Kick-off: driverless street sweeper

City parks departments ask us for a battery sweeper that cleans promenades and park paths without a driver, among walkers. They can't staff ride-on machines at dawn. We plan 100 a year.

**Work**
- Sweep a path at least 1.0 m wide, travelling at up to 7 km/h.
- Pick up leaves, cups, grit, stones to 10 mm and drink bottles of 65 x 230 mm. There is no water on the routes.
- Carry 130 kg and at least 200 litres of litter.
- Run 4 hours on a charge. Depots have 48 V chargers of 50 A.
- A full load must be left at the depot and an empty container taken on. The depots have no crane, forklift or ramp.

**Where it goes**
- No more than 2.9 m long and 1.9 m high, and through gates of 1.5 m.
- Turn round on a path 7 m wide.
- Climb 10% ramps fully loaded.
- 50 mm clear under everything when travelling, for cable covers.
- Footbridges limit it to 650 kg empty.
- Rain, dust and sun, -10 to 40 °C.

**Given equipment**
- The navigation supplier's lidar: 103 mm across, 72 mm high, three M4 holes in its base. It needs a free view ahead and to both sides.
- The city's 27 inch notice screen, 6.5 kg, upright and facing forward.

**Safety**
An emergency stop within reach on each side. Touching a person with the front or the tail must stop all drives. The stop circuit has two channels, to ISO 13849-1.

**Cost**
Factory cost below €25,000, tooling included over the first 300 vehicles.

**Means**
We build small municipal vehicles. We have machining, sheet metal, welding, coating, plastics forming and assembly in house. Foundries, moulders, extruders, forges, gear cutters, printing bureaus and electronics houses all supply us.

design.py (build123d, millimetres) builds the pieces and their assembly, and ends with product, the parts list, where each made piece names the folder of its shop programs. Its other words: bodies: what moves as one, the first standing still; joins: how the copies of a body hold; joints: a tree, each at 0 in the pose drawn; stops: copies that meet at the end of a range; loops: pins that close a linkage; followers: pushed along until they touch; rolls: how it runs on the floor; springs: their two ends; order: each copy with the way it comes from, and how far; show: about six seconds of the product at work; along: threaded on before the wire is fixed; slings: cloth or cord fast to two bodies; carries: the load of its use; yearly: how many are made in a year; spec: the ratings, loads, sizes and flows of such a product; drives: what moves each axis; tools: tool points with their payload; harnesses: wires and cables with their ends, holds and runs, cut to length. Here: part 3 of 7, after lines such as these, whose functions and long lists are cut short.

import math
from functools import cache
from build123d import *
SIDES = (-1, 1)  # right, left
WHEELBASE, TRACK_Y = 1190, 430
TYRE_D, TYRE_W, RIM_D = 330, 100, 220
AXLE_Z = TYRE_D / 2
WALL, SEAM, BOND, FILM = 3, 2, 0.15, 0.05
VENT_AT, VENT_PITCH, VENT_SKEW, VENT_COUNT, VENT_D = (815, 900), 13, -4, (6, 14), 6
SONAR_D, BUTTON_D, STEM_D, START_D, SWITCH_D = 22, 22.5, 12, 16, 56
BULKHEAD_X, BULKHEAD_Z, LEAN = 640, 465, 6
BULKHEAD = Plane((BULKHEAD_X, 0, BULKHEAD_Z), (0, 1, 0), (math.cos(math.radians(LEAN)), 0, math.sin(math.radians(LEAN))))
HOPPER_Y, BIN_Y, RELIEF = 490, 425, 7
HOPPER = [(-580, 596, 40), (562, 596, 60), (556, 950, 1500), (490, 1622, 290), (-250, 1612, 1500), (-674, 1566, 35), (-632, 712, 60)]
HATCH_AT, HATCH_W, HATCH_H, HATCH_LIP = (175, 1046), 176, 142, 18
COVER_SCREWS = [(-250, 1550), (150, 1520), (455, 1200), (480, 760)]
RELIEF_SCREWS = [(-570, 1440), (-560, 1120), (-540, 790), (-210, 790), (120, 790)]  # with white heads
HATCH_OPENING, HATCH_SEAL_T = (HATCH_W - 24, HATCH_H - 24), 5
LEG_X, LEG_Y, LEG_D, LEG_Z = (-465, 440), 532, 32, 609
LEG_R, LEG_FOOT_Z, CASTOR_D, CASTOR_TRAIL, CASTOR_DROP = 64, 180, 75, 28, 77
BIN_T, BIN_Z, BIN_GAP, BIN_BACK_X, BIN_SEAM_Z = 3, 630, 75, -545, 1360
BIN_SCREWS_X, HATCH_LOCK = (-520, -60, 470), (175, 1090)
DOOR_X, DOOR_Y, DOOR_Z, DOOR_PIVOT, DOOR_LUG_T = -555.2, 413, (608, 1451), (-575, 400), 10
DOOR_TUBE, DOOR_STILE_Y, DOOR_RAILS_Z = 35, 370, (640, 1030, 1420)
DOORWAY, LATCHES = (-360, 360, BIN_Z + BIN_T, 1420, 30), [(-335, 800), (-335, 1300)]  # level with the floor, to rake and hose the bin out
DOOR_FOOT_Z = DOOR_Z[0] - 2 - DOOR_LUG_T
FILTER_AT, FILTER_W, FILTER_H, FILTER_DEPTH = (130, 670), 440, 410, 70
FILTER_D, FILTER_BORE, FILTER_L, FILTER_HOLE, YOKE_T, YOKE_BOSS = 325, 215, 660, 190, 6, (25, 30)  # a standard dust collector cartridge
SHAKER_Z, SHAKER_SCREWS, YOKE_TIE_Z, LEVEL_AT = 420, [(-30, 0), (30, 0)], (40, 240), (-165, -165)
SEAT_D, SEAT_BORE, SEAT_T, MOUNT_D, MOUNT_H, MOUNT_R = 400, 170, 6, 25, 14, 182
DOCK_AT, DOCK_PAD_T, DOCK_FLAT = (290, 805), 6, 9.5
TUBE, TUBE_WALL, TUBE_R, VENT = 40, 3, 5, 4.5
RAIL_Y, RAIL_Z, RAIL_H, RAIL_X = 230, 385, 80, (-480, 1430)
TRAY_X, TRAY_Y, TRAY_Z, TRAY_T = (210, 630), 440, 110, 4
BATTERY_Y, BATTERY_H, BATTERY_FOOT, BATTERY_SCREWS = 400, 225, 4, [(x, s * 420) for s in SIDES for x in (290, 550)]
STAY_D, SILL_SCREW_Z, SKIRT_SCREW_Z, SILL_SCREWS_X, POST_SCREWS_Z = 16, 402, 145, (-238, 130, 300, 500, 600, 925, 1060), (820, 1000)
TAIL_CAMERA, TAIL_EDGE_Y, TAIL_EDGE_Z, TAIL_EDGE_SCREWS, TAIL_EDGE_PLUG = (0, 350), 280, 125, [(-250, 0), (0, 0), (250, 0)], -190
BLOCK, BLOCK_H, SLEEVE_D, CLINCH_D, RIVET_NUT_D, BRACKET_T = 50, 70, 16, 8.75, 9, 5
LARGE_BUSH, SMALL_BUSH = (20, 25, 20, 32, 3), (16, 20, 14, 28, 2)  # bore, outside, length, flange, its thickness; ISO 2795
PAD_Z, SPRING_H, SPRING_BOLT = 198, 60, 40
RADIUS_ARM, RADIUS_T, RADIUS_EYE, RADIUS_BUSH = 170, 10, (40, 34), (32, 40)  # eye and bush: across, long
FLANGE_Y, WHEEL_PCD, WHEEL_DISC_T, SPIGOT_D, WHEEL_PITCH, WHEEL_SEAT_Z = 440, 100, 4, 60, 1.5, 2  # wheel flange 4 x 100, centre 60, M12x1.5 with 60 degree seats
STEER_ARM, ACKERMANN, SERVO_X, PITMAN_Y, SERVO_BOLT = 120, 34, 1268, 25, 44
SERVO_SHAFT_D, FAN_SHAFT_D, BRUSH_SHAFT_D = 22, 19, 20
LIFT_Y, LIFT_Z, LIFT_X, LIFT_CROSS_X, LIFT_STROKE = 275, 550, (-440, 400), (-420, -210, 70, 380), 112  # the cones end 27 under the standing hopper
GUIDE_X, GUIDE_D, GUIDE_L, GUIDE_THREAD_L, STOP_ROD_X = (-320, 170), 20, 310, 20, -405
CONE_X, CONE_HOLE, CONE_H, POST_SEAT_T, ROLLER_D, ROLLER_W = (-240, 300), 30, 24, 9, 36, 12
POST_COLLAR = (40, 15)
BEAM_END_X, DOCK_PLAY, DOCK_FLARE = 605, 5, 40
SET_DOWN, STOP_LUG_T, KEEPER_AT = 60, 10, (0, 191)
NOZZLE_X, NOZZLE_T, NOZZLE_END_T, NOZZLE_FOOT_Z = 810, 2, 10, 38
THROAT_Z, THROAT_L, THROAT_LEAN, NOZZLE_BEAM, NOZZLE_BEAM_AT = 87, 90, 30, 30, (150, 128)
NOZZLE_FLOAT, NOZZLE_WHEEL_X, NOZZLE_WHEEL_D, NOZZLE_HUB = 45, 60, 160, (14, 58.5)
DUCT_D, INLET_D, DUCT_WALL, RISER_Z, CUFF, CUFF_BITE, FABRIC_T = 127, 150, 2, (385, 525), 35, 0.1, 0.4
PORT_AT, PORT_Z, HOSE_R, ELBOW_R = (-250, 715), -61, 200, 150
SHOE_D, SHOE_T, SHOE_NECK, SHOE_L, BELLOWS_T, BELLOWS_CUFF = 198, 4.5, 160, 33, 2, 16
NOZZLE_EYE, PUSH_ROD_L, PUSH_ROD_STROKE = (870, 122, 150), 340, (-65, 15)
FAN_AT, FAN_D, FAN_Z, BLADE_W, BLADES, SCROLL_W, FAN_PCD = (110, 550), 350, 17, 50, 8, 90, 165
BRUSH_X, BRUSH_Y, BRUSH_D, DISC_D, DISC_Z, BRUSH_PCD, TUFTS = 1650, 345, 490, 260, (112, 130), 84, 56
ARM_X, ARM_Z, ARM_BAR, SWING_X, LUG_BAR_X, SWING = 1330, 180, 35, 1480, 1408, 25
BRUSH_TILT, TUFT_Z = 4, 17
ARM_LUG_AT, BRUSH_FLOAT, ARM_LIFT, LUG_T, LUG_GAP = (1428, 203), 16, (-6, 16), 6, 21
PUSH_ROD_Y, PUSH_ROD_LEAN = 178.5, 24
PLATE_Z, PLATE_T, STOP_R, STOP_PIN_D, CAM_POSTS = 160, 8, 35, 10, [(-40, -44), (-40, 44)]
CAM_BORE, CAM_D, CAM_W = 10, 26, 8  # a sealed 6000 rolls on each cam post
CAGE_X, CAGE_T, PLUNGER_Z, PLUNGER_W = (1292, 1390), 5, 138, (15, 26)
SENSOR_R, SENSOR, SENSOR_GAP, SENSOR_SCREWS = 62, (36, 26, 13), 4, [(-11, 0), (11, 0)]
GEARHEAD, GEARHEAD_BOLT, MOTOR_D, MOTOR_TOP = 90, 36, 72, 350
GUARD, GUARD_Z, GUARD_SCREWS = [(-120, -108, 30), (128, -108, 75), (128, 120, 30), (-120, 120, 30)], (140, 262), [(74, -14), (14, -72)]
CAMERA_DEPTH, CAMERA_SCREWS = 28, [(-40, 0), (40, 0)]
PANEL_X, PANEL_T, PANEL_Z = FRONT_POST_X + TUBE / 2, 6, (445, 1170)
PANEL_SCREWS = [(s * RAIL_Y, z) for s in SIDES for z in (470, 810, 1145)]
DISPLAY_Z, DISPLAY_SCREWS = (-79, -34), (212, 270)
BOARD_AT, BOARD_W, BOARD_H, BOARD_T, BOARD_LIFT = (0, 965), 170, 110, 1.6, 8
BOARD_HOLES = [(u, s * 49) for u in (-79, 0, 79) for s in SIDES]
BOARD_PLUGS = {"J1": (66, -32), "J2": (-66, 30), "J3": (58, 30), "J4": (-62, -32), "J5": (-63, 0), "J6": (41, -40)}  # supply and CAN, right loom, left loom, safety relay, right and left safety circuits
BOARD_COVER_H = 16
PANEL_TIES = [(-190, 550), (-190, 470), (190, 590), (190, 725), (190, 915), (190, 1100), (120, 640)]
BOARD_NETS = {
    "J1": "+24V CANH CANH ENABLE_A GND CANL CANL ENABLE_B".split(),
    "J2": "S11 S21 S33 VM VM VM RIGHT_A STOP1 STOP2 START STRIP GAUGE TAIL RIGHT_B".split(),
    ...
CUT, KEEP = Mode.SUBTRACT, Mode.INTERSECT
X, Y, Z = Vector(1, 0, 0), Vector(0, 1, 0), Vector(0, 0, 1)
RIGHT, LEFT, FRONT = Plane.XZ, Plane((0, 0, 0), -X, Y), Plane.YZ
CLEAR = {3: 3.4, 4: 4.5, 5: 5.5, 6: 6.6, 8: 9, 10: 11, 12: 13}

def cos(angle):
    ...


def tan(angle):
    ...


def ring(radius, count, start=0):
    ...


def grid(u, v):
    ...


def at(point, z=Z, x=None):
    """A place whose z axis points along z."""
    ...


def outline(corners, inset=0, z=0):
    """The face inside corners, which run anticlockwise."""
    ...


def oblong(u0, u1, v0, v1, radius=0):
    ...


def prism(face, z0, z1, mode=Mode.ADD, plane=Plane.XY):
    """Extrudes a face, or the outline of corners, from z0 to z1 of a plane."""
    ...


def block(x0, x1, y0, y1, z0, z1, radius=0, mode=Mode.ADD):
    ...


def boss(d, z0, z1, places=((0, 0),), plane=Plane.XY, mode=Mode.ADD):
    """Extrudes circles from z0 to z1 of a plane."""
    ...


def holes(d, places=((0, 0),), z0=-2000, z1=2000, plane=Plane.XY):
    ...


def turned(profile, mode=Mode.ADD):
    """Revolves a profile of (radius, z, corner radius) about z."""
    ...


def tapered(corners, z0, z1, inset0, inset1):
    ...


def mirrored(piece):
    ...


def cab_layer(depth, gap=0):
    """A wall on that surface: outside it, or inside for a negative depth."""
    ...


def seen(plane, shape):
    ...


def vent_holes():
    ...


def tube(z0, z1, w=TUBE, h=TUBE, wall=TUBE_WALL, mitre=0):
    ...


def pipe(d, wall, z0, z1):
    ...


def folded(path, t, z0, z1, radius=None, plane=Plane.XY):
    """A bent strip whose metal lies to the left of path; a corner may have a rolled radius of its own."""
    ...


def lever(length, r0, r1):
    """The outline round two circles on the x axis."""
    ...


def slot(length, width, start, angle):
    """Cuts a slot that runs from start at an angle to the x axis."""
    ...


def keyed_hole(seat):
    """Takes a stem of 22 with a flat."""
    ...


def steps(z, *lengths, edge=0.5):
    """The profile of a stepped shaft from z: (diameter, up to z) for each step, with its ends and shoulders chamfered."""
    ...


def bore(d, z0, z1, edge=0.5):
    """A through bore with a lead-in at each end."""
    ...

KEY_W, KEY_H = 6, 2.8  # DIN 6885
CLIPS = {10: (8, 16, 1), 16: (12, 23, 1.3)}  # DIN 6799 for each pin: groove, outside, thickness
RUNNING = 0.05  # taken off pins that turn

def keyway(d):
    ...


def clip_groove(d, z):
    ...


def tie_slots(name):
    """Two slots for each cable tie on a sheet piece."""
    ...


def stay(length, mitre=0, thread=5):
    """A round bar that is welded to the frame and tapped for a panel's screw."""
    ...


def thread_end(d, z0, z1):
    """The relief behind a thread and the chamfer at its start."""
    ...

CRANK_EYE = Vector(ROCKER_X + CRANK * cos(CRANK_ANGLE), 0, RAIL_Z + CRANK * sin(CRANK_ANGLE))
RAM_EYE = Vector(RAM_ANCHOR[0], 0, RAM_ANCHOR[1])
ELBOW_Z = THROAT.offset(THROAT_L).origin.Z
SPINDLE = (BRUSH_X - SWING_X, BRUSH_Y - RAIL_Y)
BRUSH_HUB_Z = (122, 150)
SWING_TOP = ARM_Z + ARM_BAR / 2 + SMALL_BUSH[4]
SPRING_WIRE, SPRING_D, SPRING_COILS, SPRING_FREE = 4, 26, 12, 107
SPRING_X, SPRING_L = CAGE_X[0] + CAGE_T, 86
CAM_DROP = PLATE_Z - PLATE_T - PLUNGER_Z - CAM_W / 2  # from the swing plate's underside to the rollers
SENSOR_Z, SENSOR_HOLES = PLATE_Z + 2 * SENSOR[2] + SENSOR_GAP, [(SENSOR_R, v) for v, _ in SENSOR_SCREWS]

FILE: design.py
def make_brush_arm():
    """Along z from the lift pivot; y is up."""
    with BuildPart() as part:
        block(-ARM_BAR / 2, ARM_BAR / 2, -ARM_BAR / 2, ARM_BAR / 2, -22, SWING_X - ARM_X + 22)
        holes(SMALL_BUSH[1], plane=Plane.YZ)
        holes(SMALL_BUSH[1], [(SWING_X - ARM_X, 0)], plane=Plane.ZX)
        holes(STOP_PIN_D, [(SWING_X - ARM_X - STOP_R, 0)], plane=Plane.ZX)
    return part.part


def make_switch_tab():
    """Holds the swing switch over its magnet. What pushes a brush head 8 degrees aside stops the vehicle, with 17 degrees left to yield."""
    with BuildPart() as part:
        prism([(22, -ARM_BAR / 2), (SENSOR_R + 14, -ARM_BAR / 2, 5), (SENSOR_R + 14, ARM_BAR / 2, 5), (22, ARM_BAR / 2)], 0, BRACKET_T)
        holes(4, SENSOR_HOLES)
    return part.part


def make_eye_stud():
    with BuildPart() as part:
        turned(steps(PUSH_ROD_Y - RAIL_Y + ARM_BAR / 2, (16, -10.3), (10 - RUNNING, 15)))
        clip_groove(10, 10.3)
    return part.part


def make_lug_bar():
    with BuildPart() as part:
        boss(STAY_D, PUSH_ROD_Y - RAIL_Y + ARM_BAR / 2, LUG_GAP / 2 + LUG_T + 4)
    return part.part


def make_arm_lug():
    """The push rod lifts the arm by the top of this slot. Run out, it leaves the brush lying on the road with 5 kg, free to rise and fall by 45."""
    with BuildPart() as part:
        prism([(-36, -38, 14), (24, -38, 10), (24, -10, 10), (9, 14, 12), (-16, 14, 12), (-36, -14, 12)], -LUG_T / 2, LUG_T / 2)
        holes(STAY_D + 0.2, [(LUG_BAR_X - ARM_LUG_AT[0], ARM_Z - ARM_LUG_AT[1])])
        slot(BRUSH_FLOAT, 10.2, (0, 0), PUSH_ROD_LEAN + BRUSH_TILT - 90)
    return part.part


def make_spring_cage():
    (back, front), top, foot = CAGE_X, ARM_Z - ARM_BAR / 2, PLUNGER_Z - 16
    with BuildPart() as part:
        folded([(front, foot), (front, top), (back, top), (back, foot)], CAGE_T, -18.5, 18.5, plane=RIGHT)
        for x, w in zip(CAGE_X, PLUNGER_W):
            with Locations((x, 0, PLUNGER_Z)):
                Box(4 * CAGE_T, w + 0.6, PLATE_T + 0.8, mode=CUT)
    return part.part


def make_plunger():
    """Bears on both cam rollers: the brush stays in the middle up to 19 N m, then yields either way and comes back."""
    tail, step, face = CAGE_X[0] - 20, SPRING_X + SPRING_L, SWING_X + CAM_POSTS[0][0] - CAM_D / 2
    stem, neck = (w / 2 for w in PLUNGER_W)
    half = [(tail, -stem, 3), (step, -stem), (step, -neck), (face - 18, -neck, 3), (face - 14, -64, 4), (face, -64, 2)]
    with BuildPart() as part:
        prism(half + [(x, -y, *r) for x, y, *r in half[::-1]], -PLATE_T / 2, PLATE_T / 2)
        holes(5, [(CAGE_X[0] - 2, 0)])  # for a pin that holds it back while the brush head is changed
    return part.part


def make_cam_post():
    with BuildPart() as part:
        turned(steps(1 - PLATE_T, (8, 0), (14, CAM_DROP), (CAM_BORE, CAM_DROP + CAM_W + 5)))
        clip_groove(CAM_BORE, CAM_DROP + CAM_W)
    return part.part


def make_swing_spring():
    return pipe(SPRING_D, SPRING_WIRE, 0, SPRING_L)


def make_swing_plate():
    """As for the left brush; turned over for the right one."""
    u, v = SPINDLE
    with BuildPart() as part:
        prism([(-52, -56, 12), (0, -56, 12), (u + 30, v - 86, 20), (u + 88, v - 26, 16), (u + 88, v + 2, 12), (u + 50, v + 50, 10), (u - 50, v + 50, 10), (30, 56, 30), (-52, 56, 12)], -PLATE_T / 2, PLATE_T / 2)
        holes(16.2)
        holes(8.2, CAM_POSTS)
        holes(40.4, [SPINDLE])
        holes(CLEAR[8], [(u + a, v + b) for a, b in grid(GEARHEAD_BOLT, GEARHEAD_BOLT)])
        holes(5, [(u + a, v + b) for a, b in GUARD_SCREWS])
        holes(4, SENSOR_HOLES)
        with BuildSketch(Plane.XY.offset(-PLATE_T)):
            SlotArc(Edge.make_circle(STOP_R, start_angle=180 - SWING + 0.8, end_angle=180 + SWING - 0.8), STOP_PIN_D + 1)
        extrude(amount=2 * PLATE_T, mode=CUT)
    return part.part


def make_swing_pin():
    with BuildPart() as part:
        turned(steps(PLATE_Z - PLATE_T - 4, (27, PLATE_Z - PLATE_T), (16 - RUNNING, SWING_TOP), (12, SWING_TOP + 20)))
        thread_end(12, SWING_TOP, SWING_TOP + 20)
    return part.part


def make_brush_hub():
    with BuildPart() as part:
        turned(steps(BRUSH_HUB_Z[0], (40, DISC_Z[1]), (108, DISC_Z[1] + 12), (40, BRUSH_HUB_Z[1])))
        bore(BRUSH_SHAFT_D, *BRUSH_HUB_Z)
        keyway(BRUSH_SHAFT_D)
        holes(8, ring(BRUSH_PCD / 2, 4, 45))
    return part.part


@cache
def make_left_guard():
    low, top = GUARD_Z
    with BuildPart() as part:
        add(tapered(GUARD, low, top, 0, 18))
        fillet(part.edges().group_by(Axis.Z)[-1], 8)
        add(tapered(GUARD, low - 1, top - 5, 4, 21), mode=CUT)
        block(-55, 200, -200, 25, low, top, mode=KEEP)
        block(-100, 50, -50, 100, low, top, 12, CUT)
        block(-100, 5, -200, 0, low, PLATE_Z + 1, mode=CUT)
        boss(14, PLATE_Z, top - 3, GUARD_SCREWS)
        holes(CLEAR[5], GUARD_SCREWS)
    return part.part


def make_right_guard():
    return mirrored(make_left_guard())


# ======================================================================== Hopper

BIN_IN = BIN_Y - BIN_T
FILTER = Plane(BULKHEAD.from_local_coords((*FILTER_AT, -BIN_GAP - BIN_T)), -Y, -BULKHEAD.z_dir)
YOKE = Plane(FILTER.offset(FILTER_DEPTH + MOUNT_H + SEAT_T).origin, -FILTER.y_dir, Y)
YOKE_L, FILTER_MOUNTS = FILTER_L - 6, ring(MOUNT_R, 4, 45)
CASTOR_Z = LEG_FOOT_Z - 5


def bin_front(z):
    return BULKHEAD_X - BIN_GAP / cos(LEAN) - (z - BULKHEAD_Z) * tan(LEAN)


def make_hopper_beam():
    with BuildPart() as part:
        tube(BIN_BACK_X, BEAM_END_X)
        holes(CONE_HOLE, [(x, 0) for x in CONE_X], -TUBE, 0, Plane.ZX)
        holes(RIVET_NUT_D, [(x, 0) for x in BIN_SCREWS_X], 0, TUBE, Plane.ZX)
    return part.part


LEG_REACH, LEG_DROP, LEG_WALL = LEG_Y - LIFT_Y - TUBE / 2, LEG_Z - LEG_FOOT_Z, 3


def make_leg():
    with BuildPart() as part:
        with BuildLine(Plane.XZ) as path:
            FilletPolyline((0, 0), (LEG_REACH, 0), (LEG_REACH, -LEG_DROP), radius=LEG_R)
        with BuildSketch(Plane.YZ):
            Circle(LEG_D / 2)
            Circle(LEG_D / 2 - LEG_WALL, mode=CUT)
        sweep(path=path.line)
    return part.part


def make_leg_plug():
    with BuildPart() as part:
        turned(steps(0, (LEG_D, 5), (LEG_D - 2 * LEG_WALL - 0.3, 24)))
        holes(12)
    return part.part


def make_right_dock_guide():
    """Welded round a leg. Its flare takes the lowered lift beam from 45 off, and leads it within reach of the cones."""
    low = LIFT_Z - 30 - LEG_Z
    with BuildPart() as part:
        folded([(-75, 0), (80, 0), (150, DOCK_FLARE)], BRACKET_T, -20, -low, plane=Plane((0, 0, 0), X, -Y))
        prism([(-75, low, 10), (160, low), (160, 20), (-25, 20, 10), (-75, low + 35, 10)], -10, 60, KEEP)
        slot(LEG_D, LEG_D + 0.3, (0, 0), 90)
    return part.part


def make_left_dock_guide():
    return mirrored(make_right_dock_guide())


def make_bin_tub():
    with BuildPart() as part:
        folded([(BIN_BACK_X, BIN_Z), (bin_front(BIN_Z), BIN_Z), (bin_front(BIN_SEAM_Z), BIN_SEAM_Z)], BIN_T, -BIN_IN, BIN_IN, plane=RIGHT)
        holes(INLET_D, [PORT_AT, FAN_AT], -100, 0, BULKHEAD)
        keyed_hole(PLACES["Dock pad"][0])
        holes(CLEAR[6], [(x, s * LIFT_Y) for x in BIN_SCREWS_X for s in SIDES], 0, BIN_Z + 10)
    return part.part


def make_bin_roof():
    with BuildPart() as part:
        folded([(bin_front(BIN_SEAM_Z), BIN_SEAM_Z), (bin_front(1612), 1612, 240), (-250, 1604, 1500), (-652, 1560)], BIN_T, -BIN_IN, BIN_IN, plane=RIGHT)
    return part.part


def make_bin_wall():
    (x, z), (w, h) = HATCH_AT, HATCH_OPENING
    with BuildPart() as part:
        prism(outline(HOPPER, 1), -BIN_T / 2, BIN_T / 2)
        block(-900, 900, 0, BIN_Z - 2, -5, 5, mode=CUT)
        holes(STAY_D + 0.2, [*COVER_SCREWS, *RELIEF_SCREWS, HATCH_LOCK])  # the stays stand in these, flush inside, and are welded all round
        block(x - w / 2 + 10, x + w / 2 - 10, z - h / 2 + 10, HATCH_LOCK[1] - 20, -5, 5, 10, CUT)
    return part.part


def make_door_frame():
    with BuildPart() as part:
        block(-BIN_IN, BIN_IN, DOOR_FOOT_Z, 1568.2, -BIN_T, 0)
        prism(oblong(*DOORWAY), -BIN_T, 0, CUT)
    return part.part


def make_door_seal():
    """Foam, drawn free: the latches squeeze it by 28%."""
    with BuildPart() as part:
        prism(outline(oblong(*DOORWAY), -16), -10, 0)
        prism(outline(oblong(*DOORWAY), -4), -10, 0, CUT)
    return part.part


def make_door():
    """Swings sideways, until its flanges lie against the bin's wall."""
    (low, top), edge = DOOR_Z, DOOR_PIVOT[0] + DOOR_PIVOT[1] - BIN_IN + 0.5
    with BuildPart() as part:
        folded([(edge, low), (DOOR_X, low), (DOOR_X, top), (edge, top)], BIN_T, -DOOR_Y, DOOR_Y, plane=RIGHT)
        fillet(part.edges().filter_by(Axis.Z).group_by(Axis.X)[0], 16)
        holes(BUTTON_D, LATCHES, plane=FRONT)
        holes(10.2, [DOOR_PIVOT])
    return part.part


def make_door_stile():
    """Stiles and rails frame the door over its seal, so that foam and a full load bow it by less than 1."""
    with BuildPart() as part:
        tube(DOOR_Z[0] + 8, DOOR_Z[1] - 8, DOOR_TUBE, DOOR_TUBE)
    return part.part


def make_door_rail():
    with BuildPart() as part:
        tube(DOOR_TUBE / 2 - DOOR_STILE_Y, DOOR_STILE_Y - DOOR_TUBE / 2, DOOR_TUBE, DOOR_TUBE)
        holes(VENT, z0=-DOOR_TUBE, z1=0, plane=Plane.ZX)
    return part.part


def door_lug(reach):
    (x, y), frame = DOOR_PIVOT, BIN_BACK_X - BIN_T
    with BuildPart() as part:
        prism([(x - reach, y - 16, 12), (frame, y - 16), (frame, BIN_IN), (x - reach, BIN_IN)], 0, DOOR_LUG_T)
        holes(10.2, [DOOR_PIVOT])
    return part.part


def make_lower_door_lug():
    return door_lug(16)


def make_upper_door_lug():
    return door_lug(85)


def make_deflector():
    with BuildPart() as part:
        folded([(0, 0), (0, -420), (-140, -560)], BIN_T, -120, 120, plane=Plane.YZ)
    return part.part


def make_filter_box():
    w, h = FILTER_W / 2, FILTER_H / 2
    with BuildPart() as part:
        folded([(w, 0), (w, FILTER_DEPTH), (-w, FILTER_DEPTH), (-w, 0)], BIN_T, -h, h, plane=RIGHT)
        holes(FILTER_HOLE)
        holes(BUTTON_D, [LEVEL_AT])
        holes(RIVET_NUT_D, FILTER_MOUNTS)
    return part.part


def make_filter_box_end():
    with BuildPart() as part:
        block(-FILTER_W / 2, FILTER_W / 2, 0, FILTER_DEPTH, -BIN_T / 2, BIN_T / 2)
    return part.part


def make_filter_seat():
    """Seat, yoke, cartridge and shaker rock as one on four rubber mounts, at 17 Hz; the shaker runs at 50, so little of its force reaches the bin."""
    with BuildPart() as part:
        add(pipe(SEAT_D, (SEAT_D - SEAT_BORE) / 2, 0, SEAT_T))
        holes(CLEAR[6], FILTER_MOUNTS)
    return part.part


def make_seat_seal():
    """Foam, drawn free: the seat squeezes it by 30%."""
    return pipe(FILTER_HOLE + 46, 20, 0, 20)


def make_filter_yoke():
    """The cartridge slides over it from the door, and one knob draws it onto the seat."""
    w, (d, length) = FILTER_BORE / 2 - 2, YOKE_BOSS
    half = [(w, 0), (w, YOKE_L - 110, 40), (d / 2 + 12, YOKE_L - 6, 6), (d / 2, YOKE_L - 6), (d / 2, YOKE_L - length)]
    with BuildPart() as part:
        prism(half + [(-u, v, *r) for u, v, *r in half[::-1]], -YOKE_T / 2, YOKE_T / 2)
        block(-25, 25, YOKE_L - length - 90, YOKE_L - length, -YOKE_T, YOKE_T, 4, CUT)
        for start in YOKE_TIE_Z:
            block(35 - w, w - 35, start + 25, start + 130, -YOKE_T, YOKE_T, 20, CUT)
        holes(CLEAR[5], [(u, SHAKER_Z) for u, _ in SHAKER_SCREWS])
        tie_slots("Filter yoke")
    return part.part


def make_yoke_rib():
    """Stiffens the yoke sideways, and is its third foot."""
    root, w, end = YOKE_T / 2, FILTER_BORE / 2 - 2, SHAKER_Z + 100
    with BuildPart() as part:
        prism([(root, 0), (w, 0), (w, 40, 40), (root + 15, end, 6), (root, end)], -YOKE_T / 2, YOKE_T / 2)
        for z in YOKE_TIE_Z:
            block(-root, root + 6, z - 9, z + 9, -YOKE_T, YOKE_T, 4, CUT)
    return part.part


def make_yoke_boss():
    with BuildPart() as part:
        boss(YOKE_BOSS[0], -YOKE_BOSS[1], 0)
        holes(10)
    return part.part


def make_cover_stay():
    return stay(HOPPER_Y - WALL - BIN_IN)


def make_relief_stay():
    return stay(HOPPER_Y - RELIEF - WALL - BIN_IN)


def make_hatch_collar():
    """Two of these make the sight port that leads from the hatch into the bin."""
    w, h = (size / 2 - 3 for size in HATCH_OPENING)
    with BuildPart() as part:
        folded([(w, 0), (w, h), (-w, h), (-w, 0)], BIN_T, BIN_Y + RELIEF - HOPPER_Y, -0.7 * HATCH_SEAL_T, 6)
    return part.part


def make_hatch_seal():
    """Foam, drawn free: the collar squeezes it by 30%."""
    w, h = (size / 2 - 1 for size in HATCH_OPENING)
    with BuildPart() as part:
        block(-w, w, -h, h, -HATCH_SEAL_T, 0, 10)
        holes(STAY_D + 1, [(0, HATCH_LOCK[1] - HATCH_AT[1])])
    return part.part


def make_hatch_stay():
    return stay(HOPPER_Y - RELIEF - BIN_IN)


def make_hatch():
    with BuildPart() as part:
        folded([(-HATCH_H / 2, HATCH_LIP), (-HATCH_H / 2, 0), (HATCH_H / 2, 0)], WALL, -HATCH_W / 2, HATCH_W / 2, plane=FRONT)
        fillet(part.edges().filter_by(Axis.Z).group_by(Axis.Y)[-1] + part.edges().filter_by(Axis.Y).group_by(Axis.Z)[-1], 10)
        holes(CLEAR[5], [(0, HATCH_LOCK[1] - HATCH_AT[1])])
    return part.part


# ======================================================================== Electrics

PANEL = Plane.YZ.offset(PANEL_X + PANEL_T)
PANEL_BACK = Plane((PANEL_X, 0, 0), -Y, -X)
# Bought boxes: what they are screwed to, where, and their width, height and depth.
UNITS = {
    "Fuse box": (PANEL, [(0, 512)], (170, 100, 45)),
    "Traction controller": (PANEL, [(0, 642)], (200, 120, 60)),
    "Brush driver": (PANEL, [(0, 757)], (160, 70, 35)),
    "Converter": (PANEL, [(56, 848)], (100, 70, 40)),
    "Safety relay": (PANEL, [(-62, 848)], (90, 70, 45)),
    "Sonar hub": (PANEL_BACK, [(0, 720)], (180, 70, 30)),
    "Computer": (PANEL_BACK, [(0, 1070)], (260, 170, 70)),
    "Main fuse": (BULKHEAD, [(-330, 190)], (40, 90, 35)),
    "Contactor": (BULKHEAD, [(-225, 190), (-120, 190)], (70, 80, 60)),
    "Precharge resistor": (BULKHEAD, [(10, 270)], (50, 30, 24)),
}

def unit_feet(name):
    w, h, _ = UNITS[name][2]
    return [(s * (w / 2 - 8), s * (h / 2 + 7)) for s in SIDES]


def unit_holes(plane):
    return [(u + a, v + b) for name, (on, places, _) in UNITS.items() if on is plane for u, v in places for a, b in unit_feet(name)]


def make_mounting_panel():
    with BuildPart() as part:
        block(-RAIL_Y - 12, RAIL_Y + 12, *PANEL_Z, -PANEL_T, 0, 8)
        holes(CLEAR[6], PANEL_SCREWS)
        holes(4, unit_holes(PANEL) + [(-u, v) for u, v in unit_holes(PANEL_BACK)])
        for u, v in PANEL_TIES:
            for s in SIDES:
                block(u + s * 9 - 3, u + s * 9 + 3, v - 6, v + 6, -PANEL_T, 0, 2, CUT)
        holes(3, [(BOARD_AT[0] + u, BOARD_AT[1] + v) for u, v in BOARD_HOLES])
    return part.part


def make_control_board():
    with BuildPart() as part:
        block(-BOARD_W / 2, BOARD_W / 2, -BOARD_H / 2, BOARD_H / 2, 0, BOARD_T)
        holes(3.2, BOARD_HOLES)
    return part.part


def make_board_cover():
    """Keeps drips and dust off the varnished board; each plug has a window."""
    with BuildPart() as part:
        block(-BOARD_W / 2 - 3, BOARD_W / 2 + 3, -BOARD_H / 2 - 3, BOARD_H / 2 + 3, 0.5 - BOARD_LIFT, BOARD_COVER_H, 3)
        block(-BOARD_W / 2 - 1, BOARD_W / 2 + 1, -BOARD_H / 2 - 1, BOARD_H / 2 + 1, -BOARD_LIFT, BOARD_COVER_H - 2, 1, CUT)
        boss(7, BOARD_T, BOARD_COVER_H, BOARD_HOLES)
        holes(CLEAR[3], BOARD_HOLES)
        for ref, (u, v) in BOARD_PLUGS.items():
            half = 0.75 * len(BOARD_NETS[ref]) + 5
            block(u - half, u + half, v - 11, v + 11, BOARD_T, BOARD_COVER_H, 2, CUT)
    return part.part


# ======================================================================== Bought parts


def hexagon(flats, z0, z1, mode=Mode.ADD):
    prism(ring(flats / 2 / cos(30), 6), z0, z1, mode)


def plain_steps(z, *lengths):
    turned(steps(z, *lengths, edge=1000))


def cavity(z, *lengths):
    turned(steps(z, *lengths, edge=1000), CUT)


@cache
def standard(name):
    """Screws, nuts, washers and clips by their standard's name."""
    kind, size = name.split()[:2]
    d, length = (*map(float, size.lstrip("M").split("x")), 0)[:2]
    with BuildPart() as part:
        if kind == "ISO4762":
            plain_steps(-length, (d, 0), ({3: 5.5, 4: 7, 5: 8.5, 6: 10, 8: 13, 10: 16}[d], d))
            hexagon({3: 2.5, 4: 3, 5: 4, 6: 5, 8: 6, 10: 8}[d], 0.45 * d, d, CUT)
        elif kind == "ISO7380":
            head, high = {4: 7.6, 5: 9.5, 6: 10.5}[d], 0.55 * d
            turned([(0, -length), (d / 2, -length), (d / 2, 0), (head / 2, 0), (head / 2, 0.2 * high), (0.38 * head, 0.7 * high), (0.4 * d, high), (0, high)])
            hexagon({4: 2.5, 5: 3, 6: 4}[d], 0.3 * high, high, CUT)
        elif kind == "TAPPING":
            turned([(0, -length), (0.5, -length), (d / 2, 3.8 - length), (d / 2, 0), (4.55, 0), (4.55, 2.3), (3, 4), (0, 4)])
            block(-2.5, 2.5, -0.5, 0.5, 1.5, 4, mode=CUT)
            block(-0.5, 0.5, -2.5, 2.5, 1.5, 4, mode=CUT)
        elif kind == "ISO4017":
            boss(d, -length, 0)
            hexagon(18, 0, 7.5)
        elif kind == "ISO7040":
            flats, high, top = {5: (8, 4.7, 6.2), 8: (13, 6.8, 9.2), 12: (18, 10.8, 14.4), 16: (24, 14.8, 19.6)}[d]
            hexagon(flats, 0, high)
            boss(0.87 * flats, high, top)
            holes(d)
        elif kind == "ISO4035":
            hexagon(18, 0, 6)
            holes(d)
        elif kind == "ISO7089":
            boss(2 * d, 0, 2.5)
            holes(d + 1)
        elif kind == "NYLON":
            boss(2 * d, 0, 2)
            holes(d + 0.5)
        elif kind == "DIN6799":
            _, outside, t = next(clip for clip in CLIPS.values() if clip[0] == d)
            boss(outside, 0, t)
            holes(d)
            block(0, outside, -0.42 * d, 0.42 * d, 0, t, mode=CUT)
    return part.part


# Plugs: width, height (0 if round) and how far they go in.
PLUGS = {"SB175 2": (54, 25, 22), "Deutsch 2": (11, 16, 14), "Deutsch 4": (15.5, 16, 14), "Deutsch 8": (24.5, 16, 14), "Superseal 2": (14, 13, 12), "JST XH 2": (7.3, 5.7, 5),
         "Mini-Fit 2": (9.6, 5.4, 8), "Micro-Fit 2x2": (6.9, 6.9, 6), "Micro-Fit 2x3": (9.9, 6.9, 6), "Micro-Fit 2x4": (12.9, 6.9, 6), "Micro-Fit 2x5": (15.9, 6.9, 6), "pluggable 3.81 2": (8.4, 11, 6), "pluggable 3.81 4": (16, 11, 6),
         "pluggable 3.81 12": (46.5, 11, 6), "pluggable 5.08 2": (10.2, 15, 8), "pluggable 5.08 6": (30.5, 15, 8), "M23 6": (28, 0, 12), "M12 8": (15, 0, 9), "SMA": (8, 0, 4),
         "M8 4": (10, 0, 7), "HDMI": (20, 10, 9), "USB-C": (12, 6.5, 6.5)}
TERMINAL_PITCH, TRACTION_X = 12, -135
STOP_FLAT = 8  # the stop button is plugged from the front, clear of the rear post


def rim_socket(name, plug, out, offset):
    """On a side of one of the boxes."""
    w, h, d = UNITS[name][2]
    row = Y if out.X else X
    return plug, Vector(out.X * (w / 2 + 6), out.Y * (h / 2 + 6), d / 2 - 2) + row * offset, out, row


def box_sockets(name, **sides):
    return {name: {key: rim_socket(name, *socket) if len(socket) == 3 else socket for key, socket in sides.items()}}


def back_socket(name, plug, z):
    return {name: {"in": (plug, (0, 0, z), -Z, X)}}


# Each bought unit's sockets, in its own frame: plug, mouth, way out, way along the pins.
SOCKETS = {
    "Battery": {"out": ("SB175 2", (TRAY_X[1] - 16, -335, 240), X, Y)},
    "Main fuse": {"in": ("ring M8", (0, -32, 35), -Y, Z), "out": ("ring M8", (0, 32, 35), Y, Z)},
    "Isolator": {"in": ("ring M8", (8, 14, -42), Y, -Z), "out": ("ring M8", (-14, -9, -42), -Y, -Z), "aux": ("ring M8", (12, -12, -42), -Y, -Z)},
    "Charge socket": {"in": ("ferrule 2", (0, 9, -30), -Z, X), "pilot": ("JST XH 2", (0, -16, -30), -Z, X)},
    **box_sockets("Contactor", coil=("Micro-Fit 2x2", Y, -10), precharge=("Mini-Fit 2", X, 20), **{"in": ("ring M8", (-18, -24, 60), -Y, Z), "out": ("ring M8", (18, -24, 60), -Y, Z)}),
    "Precharge resistor": {"in": ("lead", (-33, 0, 10), -X, Y)},
    **box_sockets("Fuse box", feed=("ferrule 3", -X, -10), charge=("ferrule 2", X, -33), panel=("pluggable 5.08 6", X, 0), traction=("ferrule 2", X, 33),
                  ram=("Deutsch 4", -Y, -45), steering=("Deutsch 4", -Y, 0), fan=("M23 6", -Y, 50)),
    **box_sockets("Traction controller", supply=("ferrule 2", X, -30), bus=("Micro-Fit 2x3", X, 25), phases=("ferrule 3", -X, -25), sensor=("Micro-Fit 2x4", -X, 25)),
    **box_sockets("Brush driver", supply=("pluggable 5.08 6", X, 14), right=("pluggable 5.08 2", (-48, -10, 43), Z, X), left=("pluggable 5.08 2", (48, -10, 43), Z, X)),
    **box_sockets("Converter", supply=("pluggable 5.08 2", X, -22), out=("pluggable 5.08 6", X, 10)),
    **box_sockets("Safety relay", all=("pluggable 3.81 12", (0, 15, 51), Z, X)),
    **box_sockets("Sonar hub", right=("Micro-Fit 2x5", X, 0), left=("Micro-Fit 2x5", -X, 0), usb=("USB-C", Y, 0)),
    **box_sockets("Computer", right_dome=("SMA", X, 50), left_dome=("SMA", -X, 50), right_sound=("pluggable 3.81 2", X, 10), left_sound=("pluggable 3.81 2", -X, 10),
                  right_nose=("SMA", X, -30), tail=("SMA", X, -60), left_nose=("USB-C", -X, -30), usb=("USB-C", -Y, 0), supply=("pluggable 3.81 4", Y, -100), video=("HDMI", Y, -55),
                  lidar=("M12 8", Y, 10), pod=("SMA", Y, 45), antenna=("SMA", Y, 90), modem_1=("SMA", Y, 68), modem_2=("SMA", Y, 112)),
    "Display": {"supply": ("pluggable 3.81 2", (66, -185, DISPLAY_Z[0] - 9), X, Y), "video": ("HDMI", (66, -158, DISPLAY_Z[0] - 9), X, Y)},
    "Transaxle": {"phases": ("ferrule 3", (TRACTION_X + 41, 100, 76), X, Y), "sensor": ("Deutsch 8", (TRACTION_X + 41, 150, 76), X, Y)},
    "Steering servo": {"in": ("Deutsch 4", (-58, 0, 182), -X, Y)},
    "Fan motor": {"in": ("M23 6", (0, -79, 147), -Y, X)},
    "Brush motor": {"in": ("Superseal 2", (-MOTOR_D / 2 - 12, 0, MOTOR_TOP - PLATE_Z - 12), -X, Y)},
    "Ram case": {"in": ("Deutsch 4", (0, 64, 30), -Z, X)},
    "Push rod case": {"in": ("Superseal 2", (-38, 0, 12), -Z, X)},
    "Stop button": {"in": ("Micro-Fit 2x2", (STOP_FLAT, 0, -23), X, Y)},
    **back_socket("Start button", "JST XH 2", -30), **back_socket("Sonar", "Superseal 2", -22), **back_socket("Dome camera", "SMA", -16), **back_socket("Tail lamp", "Superseal 2", -14),
    **back_socket("Charge gauge", "JST XH 2", -14), **back_socket("Nose camera", "SMA", -WALL - 24), **back_socket("Depth camera", "USB-C", -CAMERA_DEPTH), **back_socket("Speaker", "JST XH 2", -42),
    **back_socket("Light strip", "JST XH 2", -12), **back_socket("Pod camera", "lead", -40), **back_socket("Lidar", "lead", -10),
    "Antenna": {"in": ("lead", (-47, 0, 14), -X, Y)},
    "Safety edge": {"in": ("M8 4", (-24, -30, -15), -X, Y)},
    "Tail edge": {"in": ("M8 4", (TAIL_EDGE_PLUG, 0, -9), -Z, X)},
    "Swing switch": {"in": ("M8 4", (SENSOR[0] / 2 + 9, 0, SENSOR[2] / 2), X, Z)},
    **back_socket("Tail camera", "SMA", -16),
    "Shaker": {"in": ("Superseal 2", (0, -57, 27), -Y, X)},
    **back_socket("Level sensor", "JST XH 2", -16), **back_socket("Dock pad", "Micro-Fit 2x2", -14), **back_socket("Dock contact", "Micro-Fit 2x2", -14),
}


def sockets(name):
    """Draws a unit's studs, glands, terminal strips and sockets."""
    for plug, mouth, out, row in SOCKETS[name].values():
        face = Plane(at(mouth, out, row))
        if plug == "ring M8":
            boss(8, 0, 14, plane=Plane(at(mouth, row)))
        elif plug == "lead":
            boss(15, -14, 0, plane=face)
        elif plug.startswith("ferrule"):
            ways = int(plug[-1])
            prism(oblong(-ways * TERMINAL_PITCH / 2, ways * TERMINAL_PITCH / 2, -9, 9), -8, 0, plane=face)
            holes(8, [((k - (ways - 1) / 2) * TERMINAL_PITCH, 0) for k in range(ways)], -2, 0, face)
        else:
            w, h, deep = PLUGS[plug]
            for wall, floor, mode in ((1, -deep - 2, Mode.ADD), (0.15, -deep, CUT)):
                if h:
                    prism(oblong(-w / 2 - wall, w / 2 + wall, -h / 2 - wall, h / 2 + wall, wall // 1), floor, 0, mode, face)
                else:
                    boss(w + 2 * wall, floor, 0, plane=face, mode=mode)
            boss(1.2, -deep, -0.6, plane=face)


def flanged_bush(bore, outside, length, flange, t):
    with BuildPart() as part:
        plain_steps(t - length, (outside + 0.04, 0), (flange, t))  # r7, in a seat reamed to H7
        holes(bore + 0.05)
    return part.part


def make_tyre():
    r, w = TYRE_D / 2, TYRE_W / 2
    with BuildPart() as part:
        turned([(RIM_D / 2, 4 - w), (r - 32, -w, 40), (r, 4 - w, 20), (r, w - 4, 20), (r - 32, w, 40), (RIM_D / 2, w - 4)])
        for z in (-21, -7, 7, 21):
            turned(oblong(r - 5, r + 1, z - 2, z + 2), CUT)
    return part.part


def make_rim():
    r, w, face = RIM_D / 2, TYRE_W / 2 - 4, FLANGE_Y - TRACK_Y
    hub, front = SPIGOT_D / 2 + 0.1, face + WHEEL_DISC_T
    with BuildPart() as part:
        turned([(0, w), (hub, w), (hub, face), (72, face), (86, w - 10), (r - 3, w - 10), (r - 3, -w), (r, -w), (r, w), (r - 5, w), (r - 9, w - 6), (84, w - 6, 6), (69, front), (hub + 2, front), (hub + 2, w + 3, 6), (0, w + 3)])
        boss(26, front, front + 3, ring(WHEEL_PCD / 2, 4, 45))
        holes(CLEAR[12], ring(WHEEL_PCD / 2, 4, 45))
        seat = revolve(Plane.XZ * outline([(0, face + WHEEL_SEAT_Z), *wheel_seat(face + WHEEL_SEAT_Z, front + 3)]), Axis.Z, mode=Mode.PRIVATE)
        with PolarLocations(WHEEL_PCD / 2, 4, 45):
            add(seat, mode=CUT)
    return part.part


def make_transaxle():
    """On the axle's centre line: differential, gear case, motor and brake."""
    with BuildPart() as part:
        boss(60, -415, 415, plane=LEFT)
        prism(lever(-TRACTION_X, 88, 68), -50, 50, plane=LEFT)
        boss(130, 50, 265, [(-TRACTION_X, 0)], LEFT)
        boss(105, 265, 315, [(-TRACTION_X, 0)], LEFT)
        block(TRACTION_X - 35, TRACTION_X + 35, 75, 175, 50, 90, 6)
        for s in SIDES:
            block(-58, 58, s * RAIL_Y - 25, s * RAIL_Y + 25, PAD_Z - AXLE_Z - 8, PAD_Z - AXLE_Z, 6)
            holes(CLEAR[10], [(k * SPRING_BOLT, s * RAIL_Y) for k in SIDES])
            holes(30.1, z0=320, z1=420, plane=LEFT if s > 0 else RIGHT)
            holes(47.1, z0=389.9, z1=404.1, plane=LEFT if s > 0 else RIGHT)
        sockets("Transaxle")
    return part.part


def make_axle_shaft():
    with BuildPart() as part:
        plain_steps(322, (30, 390), (47, 404), (30, FLANGE_Y - 12), (128, FLANGE_Y), (SPIGOT_D, FLANGE_Y + 8))
        holes(12, ring(WHEEL_PCD / 2, 4, 45))
    return part.part


def make_rubber_spring():
    with BuildPart() as part:
        block(-52, 52, -21, 21, 0, SPRING_H, 16)
        for z in (0, SPRING_H - 15):
            block(-56, 56, -25, 25, z, z + 15, 6)
            holes(10, [(s * SPRING_BOLT, 0) for s in SIDES], z, z + 15)
    return part.part


def make_radius_bush():
    (d, length), w = RADIUS_BUSH, RADIUS_EYE[1]
    with BuildPart() as part:
        plain_steps(-length / 2, (22, -w / 2), (d + 0.08, w / 2), (22, length / 2))
        holes(12.1)
    return part.part


def wheel_seat(z0, z1):
    """The profile of a wheel bolt's cone of 60 degrees."""
    return [(CLEAR[12] / 2, z0), (CLEAR[12] / 2 + (z1 - z0) * tan(30), z1), (0, z1)]


def make_wheel_bolt():
    with BuildPart() as part:
        turned([(0, -18), (6, -18), (6, 0), *wheel_seat(0, 7)])
        hexagon(17, 7, 17)
    return part.part


def output_shaft(d, shoulder, end):
    """A motor's keyed shaft, which points to -z from the mounting face, with its bearing."""
    with BuildPart() as part:
        plain_steps(-end, (d - 0.02, -shoulder), (28, 8), (42, 20), (28, 45))
        block(0, d / 2 + KEY_H - 0.3, 0.02 - KEY_W / 2, KEY_W / 2 - 0.02, 1 - end, -shoulder - 2)
        holes(8, z0=-end, z1=22 - end)
    return part.part


def shaft_room():
    cavity(-10, (28.1, 7.9), (42.1, 20.1), (28.1, 46))


def make_steering_servo():
    with BuildPart() as part:
        block(-55, 55, -55, 55, 0, 12, 10)
        plain_steps(-5, (70, 0), (88, 105))
        block(-30, 30, -30, 30, 105, 235, 6)
        block(-52, -30, -28, 28, 165, 235, 3)
        holes(CLEAR[8], grid(SERVO_BOLT, SERVO_BOLT))
        shaft_room()
        sockets("Steering servo")
    return part.part


def make_fan_motor():
    with BuildPart() as part:
        plain_steps(-3, (80, 0), (190, 10), (122, 130), (132, 165))
        with BuildSketch(Plane.XY.offset(10)):
            with PolarLocations(63, 20, 9):
                Rectangle(8, 3)
        extrude(amount=120)
        holes(CLEAR[8], ring(FAN_PCD / 2, 4, 45))
        shaft_room()
        sockets("Fan motor")
    return part.part


def make_brush_motor():
    top = MOTOR_TOP - PLATE_Z
    with BuildPart() as part:
        block(-GEARHEAD / 2, GEARHEAD / 2, -GEARHEAD / 2, GEARHEAD / 2, 0, 62, 8)
        turned(steps(-4, (40, 0), (MOTOR_D + 8, 78), (MOTOR_D, top - 14), (MOTOR_D + 3, top), edge=2))
        holes(8, grid(GEARHEAD_BOLT, GEARHEAD_BOLT), 0, 16)
        shaft_room()
        sockets("Brush motor")
    return part.part


def make_brush_disc():
    with BuildPart() as part:
        turned([(20.2, DISC_Z[0]), (DISC_D / 2, DISC_Z[0]), (DISC_D / 2, DISC_Z[1], 8), (20.2, DISC_Z[1])])
        holes(CLEAR[8], ring(BRUSH_PCD / 2, 4, 45))
    return part.part


def make_bristles():
    """Two rows of tufts, each tuft one solid"""
    root = DISC_Z[0] - 4
    with BuildPart() as part:
        turned(oblong(92, DISC_D / 2 - 2, root, DISC_Z[0]))
        for top, tip, start in ((DISC_D / 2 - 4, BRUSH_D / 2, 0), (DISC_D / 2 - 20, BRUSH_D / 2 - 32, 180 / TUFTS)):
            tuft = revolve(Plane.XZ * outline([(tip - 24, TUFT_Z), (tip, TUFT_Z), (top, root), (top - 12, root)]), Axis.Z, 250 / TUFTS, mode=Mode.PRIVATE)
            with PolarLocations(0, TUFTS, start):
                add(tuft)
    return part.part


def make_battery():
    x0, x1 = TRAY_X[0] + 12, TRAY_X[1] - 12
    with BuildPart() as part:
        block(x0, x1, -BATTERY_Y, BATTERY_Y, TRAY_Z, TRAY_Z + BATTERY_H, 8)
        for x, y in BATTERY_SCREWS:
            block(x - 22, x + 22, *sorted((0.9 * y, y + math.copysign(16, y))), TRAY_Z, TRAY_Z + BATTERY_FOOT, 5)
        holes(CLEAR[8], BATTERY_SCREWS)
        prism(oblong(-385, -285, 190, 290, 8), x1 - 12, x1, CUT, FRONT)
        sockets("Battery")
    return part.part


def make_push_rod_case():
    """Along z from its eye; the motor lies beside the tube."""
    with BuildPart() as part:
        boss(22, -10, 10, plane=Plane.ZX)
        block(-11, 11, -10, 10, 0, 18)
        block(-57, 19, -19, 19, 18, 48, 15)
        boss(32, 48, PUSH_ROD_L + PUSH_ROD_STROKE[0] - 17)
        boss(36, 48, 140, [(-38, 0)])
        cavity(190 + PUSH_ROD_STROKE[0], (26.1, 210 + PUSH_ROD_STROKE[1]), (20.1, PUSH_ROD_L))
        holes(10.05, plane=Plane.ZX)
        sockets("Push rod case")
    return part.part


def make_push_rod():
    with BuildPart() as part:
        plain_steps(190, (26, 210), (20, PUSH_ROD_L + 11))
        holes(10.05, [(PUSH_ROD_L, 0)], plane=Plane.ZX)
    return part.part


RAM_L = (CRANK_EYE - RAM_EYE).length


def fork(z, way):
    prism(oblong(*sorted((z - 17 * way, z + 48 * way)), -17, 17, 12), -12, 12, plane=Plane.ZX)
    block(-30, 30, -5.5, 5.5, *sorted((z - 30 * way, z + 36 * way)), mode=CUT)
    holes(16.05, [(z, 0)], plane=Plane.ZX)


def make_ram_case():
    with BuildPart() as part:
        fork(0, 1)
        block(-36, 36, -34, 100, 36, 100, 24)
        boss(48, 100, 290)
        boss(66, 100, 215, [(0, 64)])
        cavity(130, (40.1, 262), (30.1, 300))
        sockets("Ram case")
    return part.part


def make_ram_rod():
    with BuildPart() as part:
        plain_steps(151, (40, 181), (30, RAM_L - 40))
        fork(RAM_L, -1)
    return part.part


def make_post_collar():
    """Clamped on a front guide post with the lift at its top. With the rear stop nuts it takes the ram's stall on both sides of the rollers, so that the posts aren't bent."""
    d, h = POST_COLLAR
    with BuildPart() as part:
        turned(steps(0, (d, h)))
        holes(GUIDE_D)
        block(0, d, -0.8, 0.8, 0, h, mode=CUT)
        holes(11, [(14, h / 2)], 6, d, RIGHT)
        boss(6, -6, 6, [(14, h / 2)], RIGHT)
        boss(10, 6, 12, [(14, h / 2)], RIGHT)
    return part.part


def make_hose():
    port, out = BULKHEAD.from_local_coords((*PORT_AT, 40)), BULKHEAD.z_dir
    corner = port + out * ((NOZZLE_X - port.X) / out.X)
    with BuildPart() as part:
        with BuildLine() as path:
            start = Line((NOZZLE_X, 0, RISER_Z[1] - 40), (NOZZLE_X, 0, RISER_Z[1] + 15))
            half = Vector(0, port.Y / 2, math.sqrt(HOSE_R ** 2 - (HOSE_R + port.Y / 2) ** 2))
            first = TangentArc(start @ 1, start @ 1 + half, tangent=Z)
            second = TangentArc(first @ 1, first @ 1 + half, tangent=first % 1)
            reach = ELBOW_R * tan(45 + LEAN / 2)
            Line(second @ 1, corner - Z * reach)
            TangentArc(corner - Z * reach, corner - out * reach, tangent=Z)
            Line(corner - out * reach, port)
        with BuildSketch(Plane(start @ 0)):
            Circle(DUCT_D / 2 + 4)
            Circle(DUCT_D / 2, mode=CUT)
        sweep(path=path.line)
    return part.part


def make_nozzle_hose():
    """Between its cuffs it is 130 long as drawn, 70 with the nozzle raised and 145 in a dip."""
    low, high, r, folds = ELBOW_Z + THROAT_L, RISER_Z[0], DUCT_D / 2 - CUFF_BITE, 8
    wall = [(r, low - CUFF), *((r + 5 * (k % 2), low + (high - low) * k / (2 * folds)) for k in range(2 * folds + 1)), (r, high + CUFF)]
    with BuildPart() as part:
        turned([(u + FABRIC_T, z) for u, z in wall] + wall[::-1])
    return part.part


def make_port_bellows():
    """Drawn as fitted, 14 shorter than free: it holds its shoe on the bin with 56 N, wherever within 10 the bin's wall stands."""
    near, far, r = -2 - BELLOWS_CUFF, SHOE_L - BIN_GAP, SHOE_NECK / 2 + BELLOWS_T
    middle, crest = (near + far) / 2, r + 22
    with BuildPart() as part:
        turned([(SHOE_NECK / 2, far - BELLOWS_CUFF), (r, far - BELLOWS_CUFF), (r, far), (crest, middle - 3), (crest, middle + 3), (r, near), (r, -2), (INLET_D / 2 - CUFF_BITE, -2), (INLET_D / 2 - CUFF_BITE, near),
                (SHOE_NECK / 2, near - 1.5), (crest - BELLOWS_T, middle + 1.5), (crest - BELLOWS_T, middle - 1.5), (SHOE_NECK / 2, far + 1.5)])
    return part.part


def hose_clip(d):
    with BuildPart() as part:
        boss(d + 1.6, -6, 6)
        block(d / 2 - 4, d / 2 + 11, -11, 11, -6, 6, 3)
        holes(d)
    return part.part


def make_castor_stem():
    with BuildPart() as part:
        plain_steps(-19, (30, -14), (16, -8), (12, 20))
        hexagon(22, -8, 0)
    return part.part


def make_castor_fork():
    """With its brake pedal, which passes under the vehicle's skirt once the hopper stands."""
    with BuildPart() as part:
        boss(48, -24, -8.2)
        prism([(-20, -22), (CASTOR_TRAIL - 8, -CASTOR_DROP - 12, 10), (CASTOR_TRAIL + 14, -CASTOR_DROP - 6, 10), (34, -22)], -19, 19, plane=RIGHT)
        block(-60, 80, -15.5, 15.5, -120, -27, mode=CUT)
        prism([(30, -27), (43, -35), (76, -35), (76, -32), (44, -32), (32, -24), (30, -24)], -13, 13, plane=RIGHT)
        boss(10, -22, 22, [(CASTOR_TRAIL, -CASTOR_DROP)], RIGHT)
        cavity(-19.1, (30.1, -13.9), (16.1, 0))
    return part.part


def make_rigid_castor():
    with BuildPart() as part:
        add([make_castor_fork(), make_castor_stem()])
        boss(32, -20, -8)
    return part.part


def make_castor_wheel():
    with BuildPart() as part:
        turned([(5.05, -15.2), (12, -15.2), (14, -12), (CASTOR_D / 2, -12, 8), (CASTOR_D / 2, 12, 8), (14, 12), (12, 15.2), (5.05, 15.2)])
    return part.part


def make_nozzle_wheel():
    r, (inner, outer) = NOZZLE_WHEEL_D / 2, NOZZLE_HUB
    half = [(8.05, 22), (18, 22), (20, 5), (r - 24, 5), (r - 22, 20), (r, 20, 10)]
    with BuildPart() as part:
        turned([(u, (inner + outer) / 2 + s * z, *edge) for s in SIDES for u, z, *edge in half[::-s]])
    return part.part


def make_filter():
    """Its pleats are drawn as a ring of bars"""
    with BuildPart() as part:
        boss(FILTER_D, 0, 15)
        boss(FILTER_D, FILTER_L - 15, FILTER_L)
        with BuildSketch(Plane.XY.offset(15)):
            with PolarLocations((FILTER_D + FILTER_BORE) / 4, 48):
                Rectangle((FILTER_D - FILTER_BORE) / 2 - 6, 5)
        extrude(amount=FILTER_L - 30)
        holes(FILTER_BORE, z0=0, z1=FILTER_L - 2)
        holes(CLEAR[12])
    return part.part


def make_filter_mount():
    with BuildPart() as part:
        plain_steps(-15, (6, 0), (MOUNT_D, MOUNT_H))
        holes(6, z0=MOUNT_H - 7, z1=MOUNT_H)
    return part.part


def make_filter_knob():
    with BuildPart() as part:
        plain_steps(0, (36, 3), (22, 16), (63, 30))
        holes(18, ring(35, 7), 16, 30)
        cavity(0, (10, 16), (12, 30))
    return part.part


def make_shaker():
    with BuildPart() as part:
        block(-38, 38, -18, 18, 0, 6, 5)
        block(-14, 14, -18, 18, 6, 14)
        boss(46, -45, 45, [(0, 27)], RIGHT)
        holes(CLEAR[5], SHAKER_SCREWS)
        sockets("Shaker")
    return part.part


def make_level_sensor():
    with BuildPart() as part:
        plain_steps(-16, (22, 0), (30, 45))
        sockets("Level sensor")
    return part.part


def dock_half(name, high, top):
    """A contact block on a stem with a flat."""
    boss(22, -14, 0)
    block(DOCK_FLAT, 12, -12, 12, -14, 0, mode=CUT)
    block(-36, 36, -20, top, 0, high, 5)
    sockets(name)


def make_dock_pad():
    """Its four upright strips meet the pins while the hopper still stands, and slide up under them."""
    with BuildPart() as part:
        dock_half("Dock pad", DOCK_PAD_T, SET_DOWN + 20)
        chamfer(part.edges().group_by(Axis.Z)[-1], DOCK_PAD_T - 1.5)
    return part.part


def make_dock_contact():
    """Its four sprung pins are drawn pushed in by the pad, to the middle of their stroke"""
    reach = BIN_GAP - 2 - DOCK_PAD_T
    with BuildPart() as part:
        dock_half("Dock contact", reach - 14, 20)
        boss(6, reach - 14, reach, [(u, 0) for u in (-24, -8, 8, 24)])
    return part.part


LATCH_REACH = BIN_BACK_X - DOOR_X + BIN_T


def make_latch_body():
    with BuildPart() as part:
        plain_steps(0.2 - LATCH_REACH, (22, 0), (30, 4))
        holes(14.1)
    return part.part


def make_latch_handle():
    with BuildPart() as part:
        plain_steps(-LATCH_REACH, (14, 4.1), (22, DOOR_TUBE + 5))
        block(-35, 35, -7, 7, DOOR_TUBE + 5, DOOR_TUBE + 17, 6)
        block(-4, 4, -4, 4, -LATCH_REACH - 2.8, -LATCH_REACH)
        holes(5, z0=-30, z1=-5)
    return part.part


def make_latch_pawl():
    with BuildPart() as part:
        block(-13, 45, -15, 15, 0, 4, 8)
        for s in SIDES:
            prism([(s * 5, 0), (s * 15, 0), (s * 15, 3.2)], 15, 45, CUT, FRONT)  # a ramp that draws the door in
        block(-4.1, 4.1, -4.1, 4.1, 0, 4, mode=CUT)
    return part.part


def make_rivet_nut():
    """Without its thin rim and the bulge that setting raises behind the wall"""
    with BuildPart() as part:
        boss(RIVET_NUT_D + 0.04, -14, 0)
        cavity(-14, (6, -6), (7.6, 0))
    return part.part


def make_bonded_nut():
    with BuildPart() as part:
        plain_steps(0, (16, 1.2), (9, 6))
        holes(5)
    return part.part


def make_washer_screw():
    with BuildPart() as part:
        with Locations((0, 0, 1)):
            add(standard("ISO7380 M5x12"))
        boss(15, 0, 1)
    return part.part


@cache
def make_right_vent_membrane():
    """Behind the flank's perforated field: air passes, water and dust don't."""
    field, across_count = vent_holes(), VENT_COUNT[0]
    with BuildPart() as part:
        add(seen(RIGHT, cab_layer(-1, -WALL - BOND)))
        prism(outline([field[k] for k in (0, across_count - 1, -1, -across_count)], -15), 300, 500, KEEP)
    return part.part


def grommet(hole, wall, inside):
    with BuildPart() as part:
        plain_steps(-wall - 2, (hole + 4, -wall), (hole, 0), (hole + 4, 2))
        bore(inside, -wall - 2, 2, 1.5)
    return part.part


def make_terminal_nut():
    with BuildPart() as part:
        hexagon(17, 0, 16)
        holes(8, z0=0, z1=14)
    return part.part


def panel_nut(d):
    with BuildPart() as part:
        hexagon(d + 4, 0, 4)
        holes(d)
    return part.part


def make_sonar():
    with BuildPart() as part:
        turned([(0, -22), (SONAR_D / 2 - 0.05, -22), (SONAR_D / 2 - 0.05, 0.8), (14, 0.8), (13, 3), (8.5, 3), (8, 2.4), (0, 2.4)])
        sockets("Sonar")
    return part.part


def make_blanking_plug():
    with BuildPart() as part:
        turned([(0, -8), (SONAR_D / 2 - 0.05, -8), (SONAR_D / 2 - 0.05, 0), (14, 0), (12, 3), (0, 3)])
    return part.part


def make_dome_camera():
    with BuildPart() as part:
        turned([(0, -16), (SONAR_D / 2 - 0.05, -16), (SONAR_D / 2 - 0.05, 0.4), (31, 0.4), (31, 8), (27, 9), (27, 44, 26), (0, 44)])
        sockets("Dome camera")
    return part.part


def make_stop_button():
    with BuildPart() as part:
        turned([(0, -30), (11, -30), (11, 0), (14, 0), (14, 5), (9, 5), (9, 9), (18, 9), (18, 19, 7), (0, 19)])
        prism(oblong(STOP_FLAT, 12, -11, 11), -30, -14, CUT)
        sockets("Stop button")
    return part.part


def make_start_button():
    with BuildPart() as part:
        turned([(0, -30), (START_D / 2, -30), (START_D / 2, 0), (10, 0), (9, 2), (6.5, 2), (6, 3), (0, 3)])
        sockets("Start button")
    return part.part


def lamp(name, w, h, high):
    with BuildPart() as part:
        block(-w / 2, w / 2, -h / 2, h / 2, 0, high, 11)
        fillet(part.edges().group_by(Axis.Z)[-1], 2)
        boss(SONAR_D - 0.1, -14, 0)
        sockets(name)
    return part.part
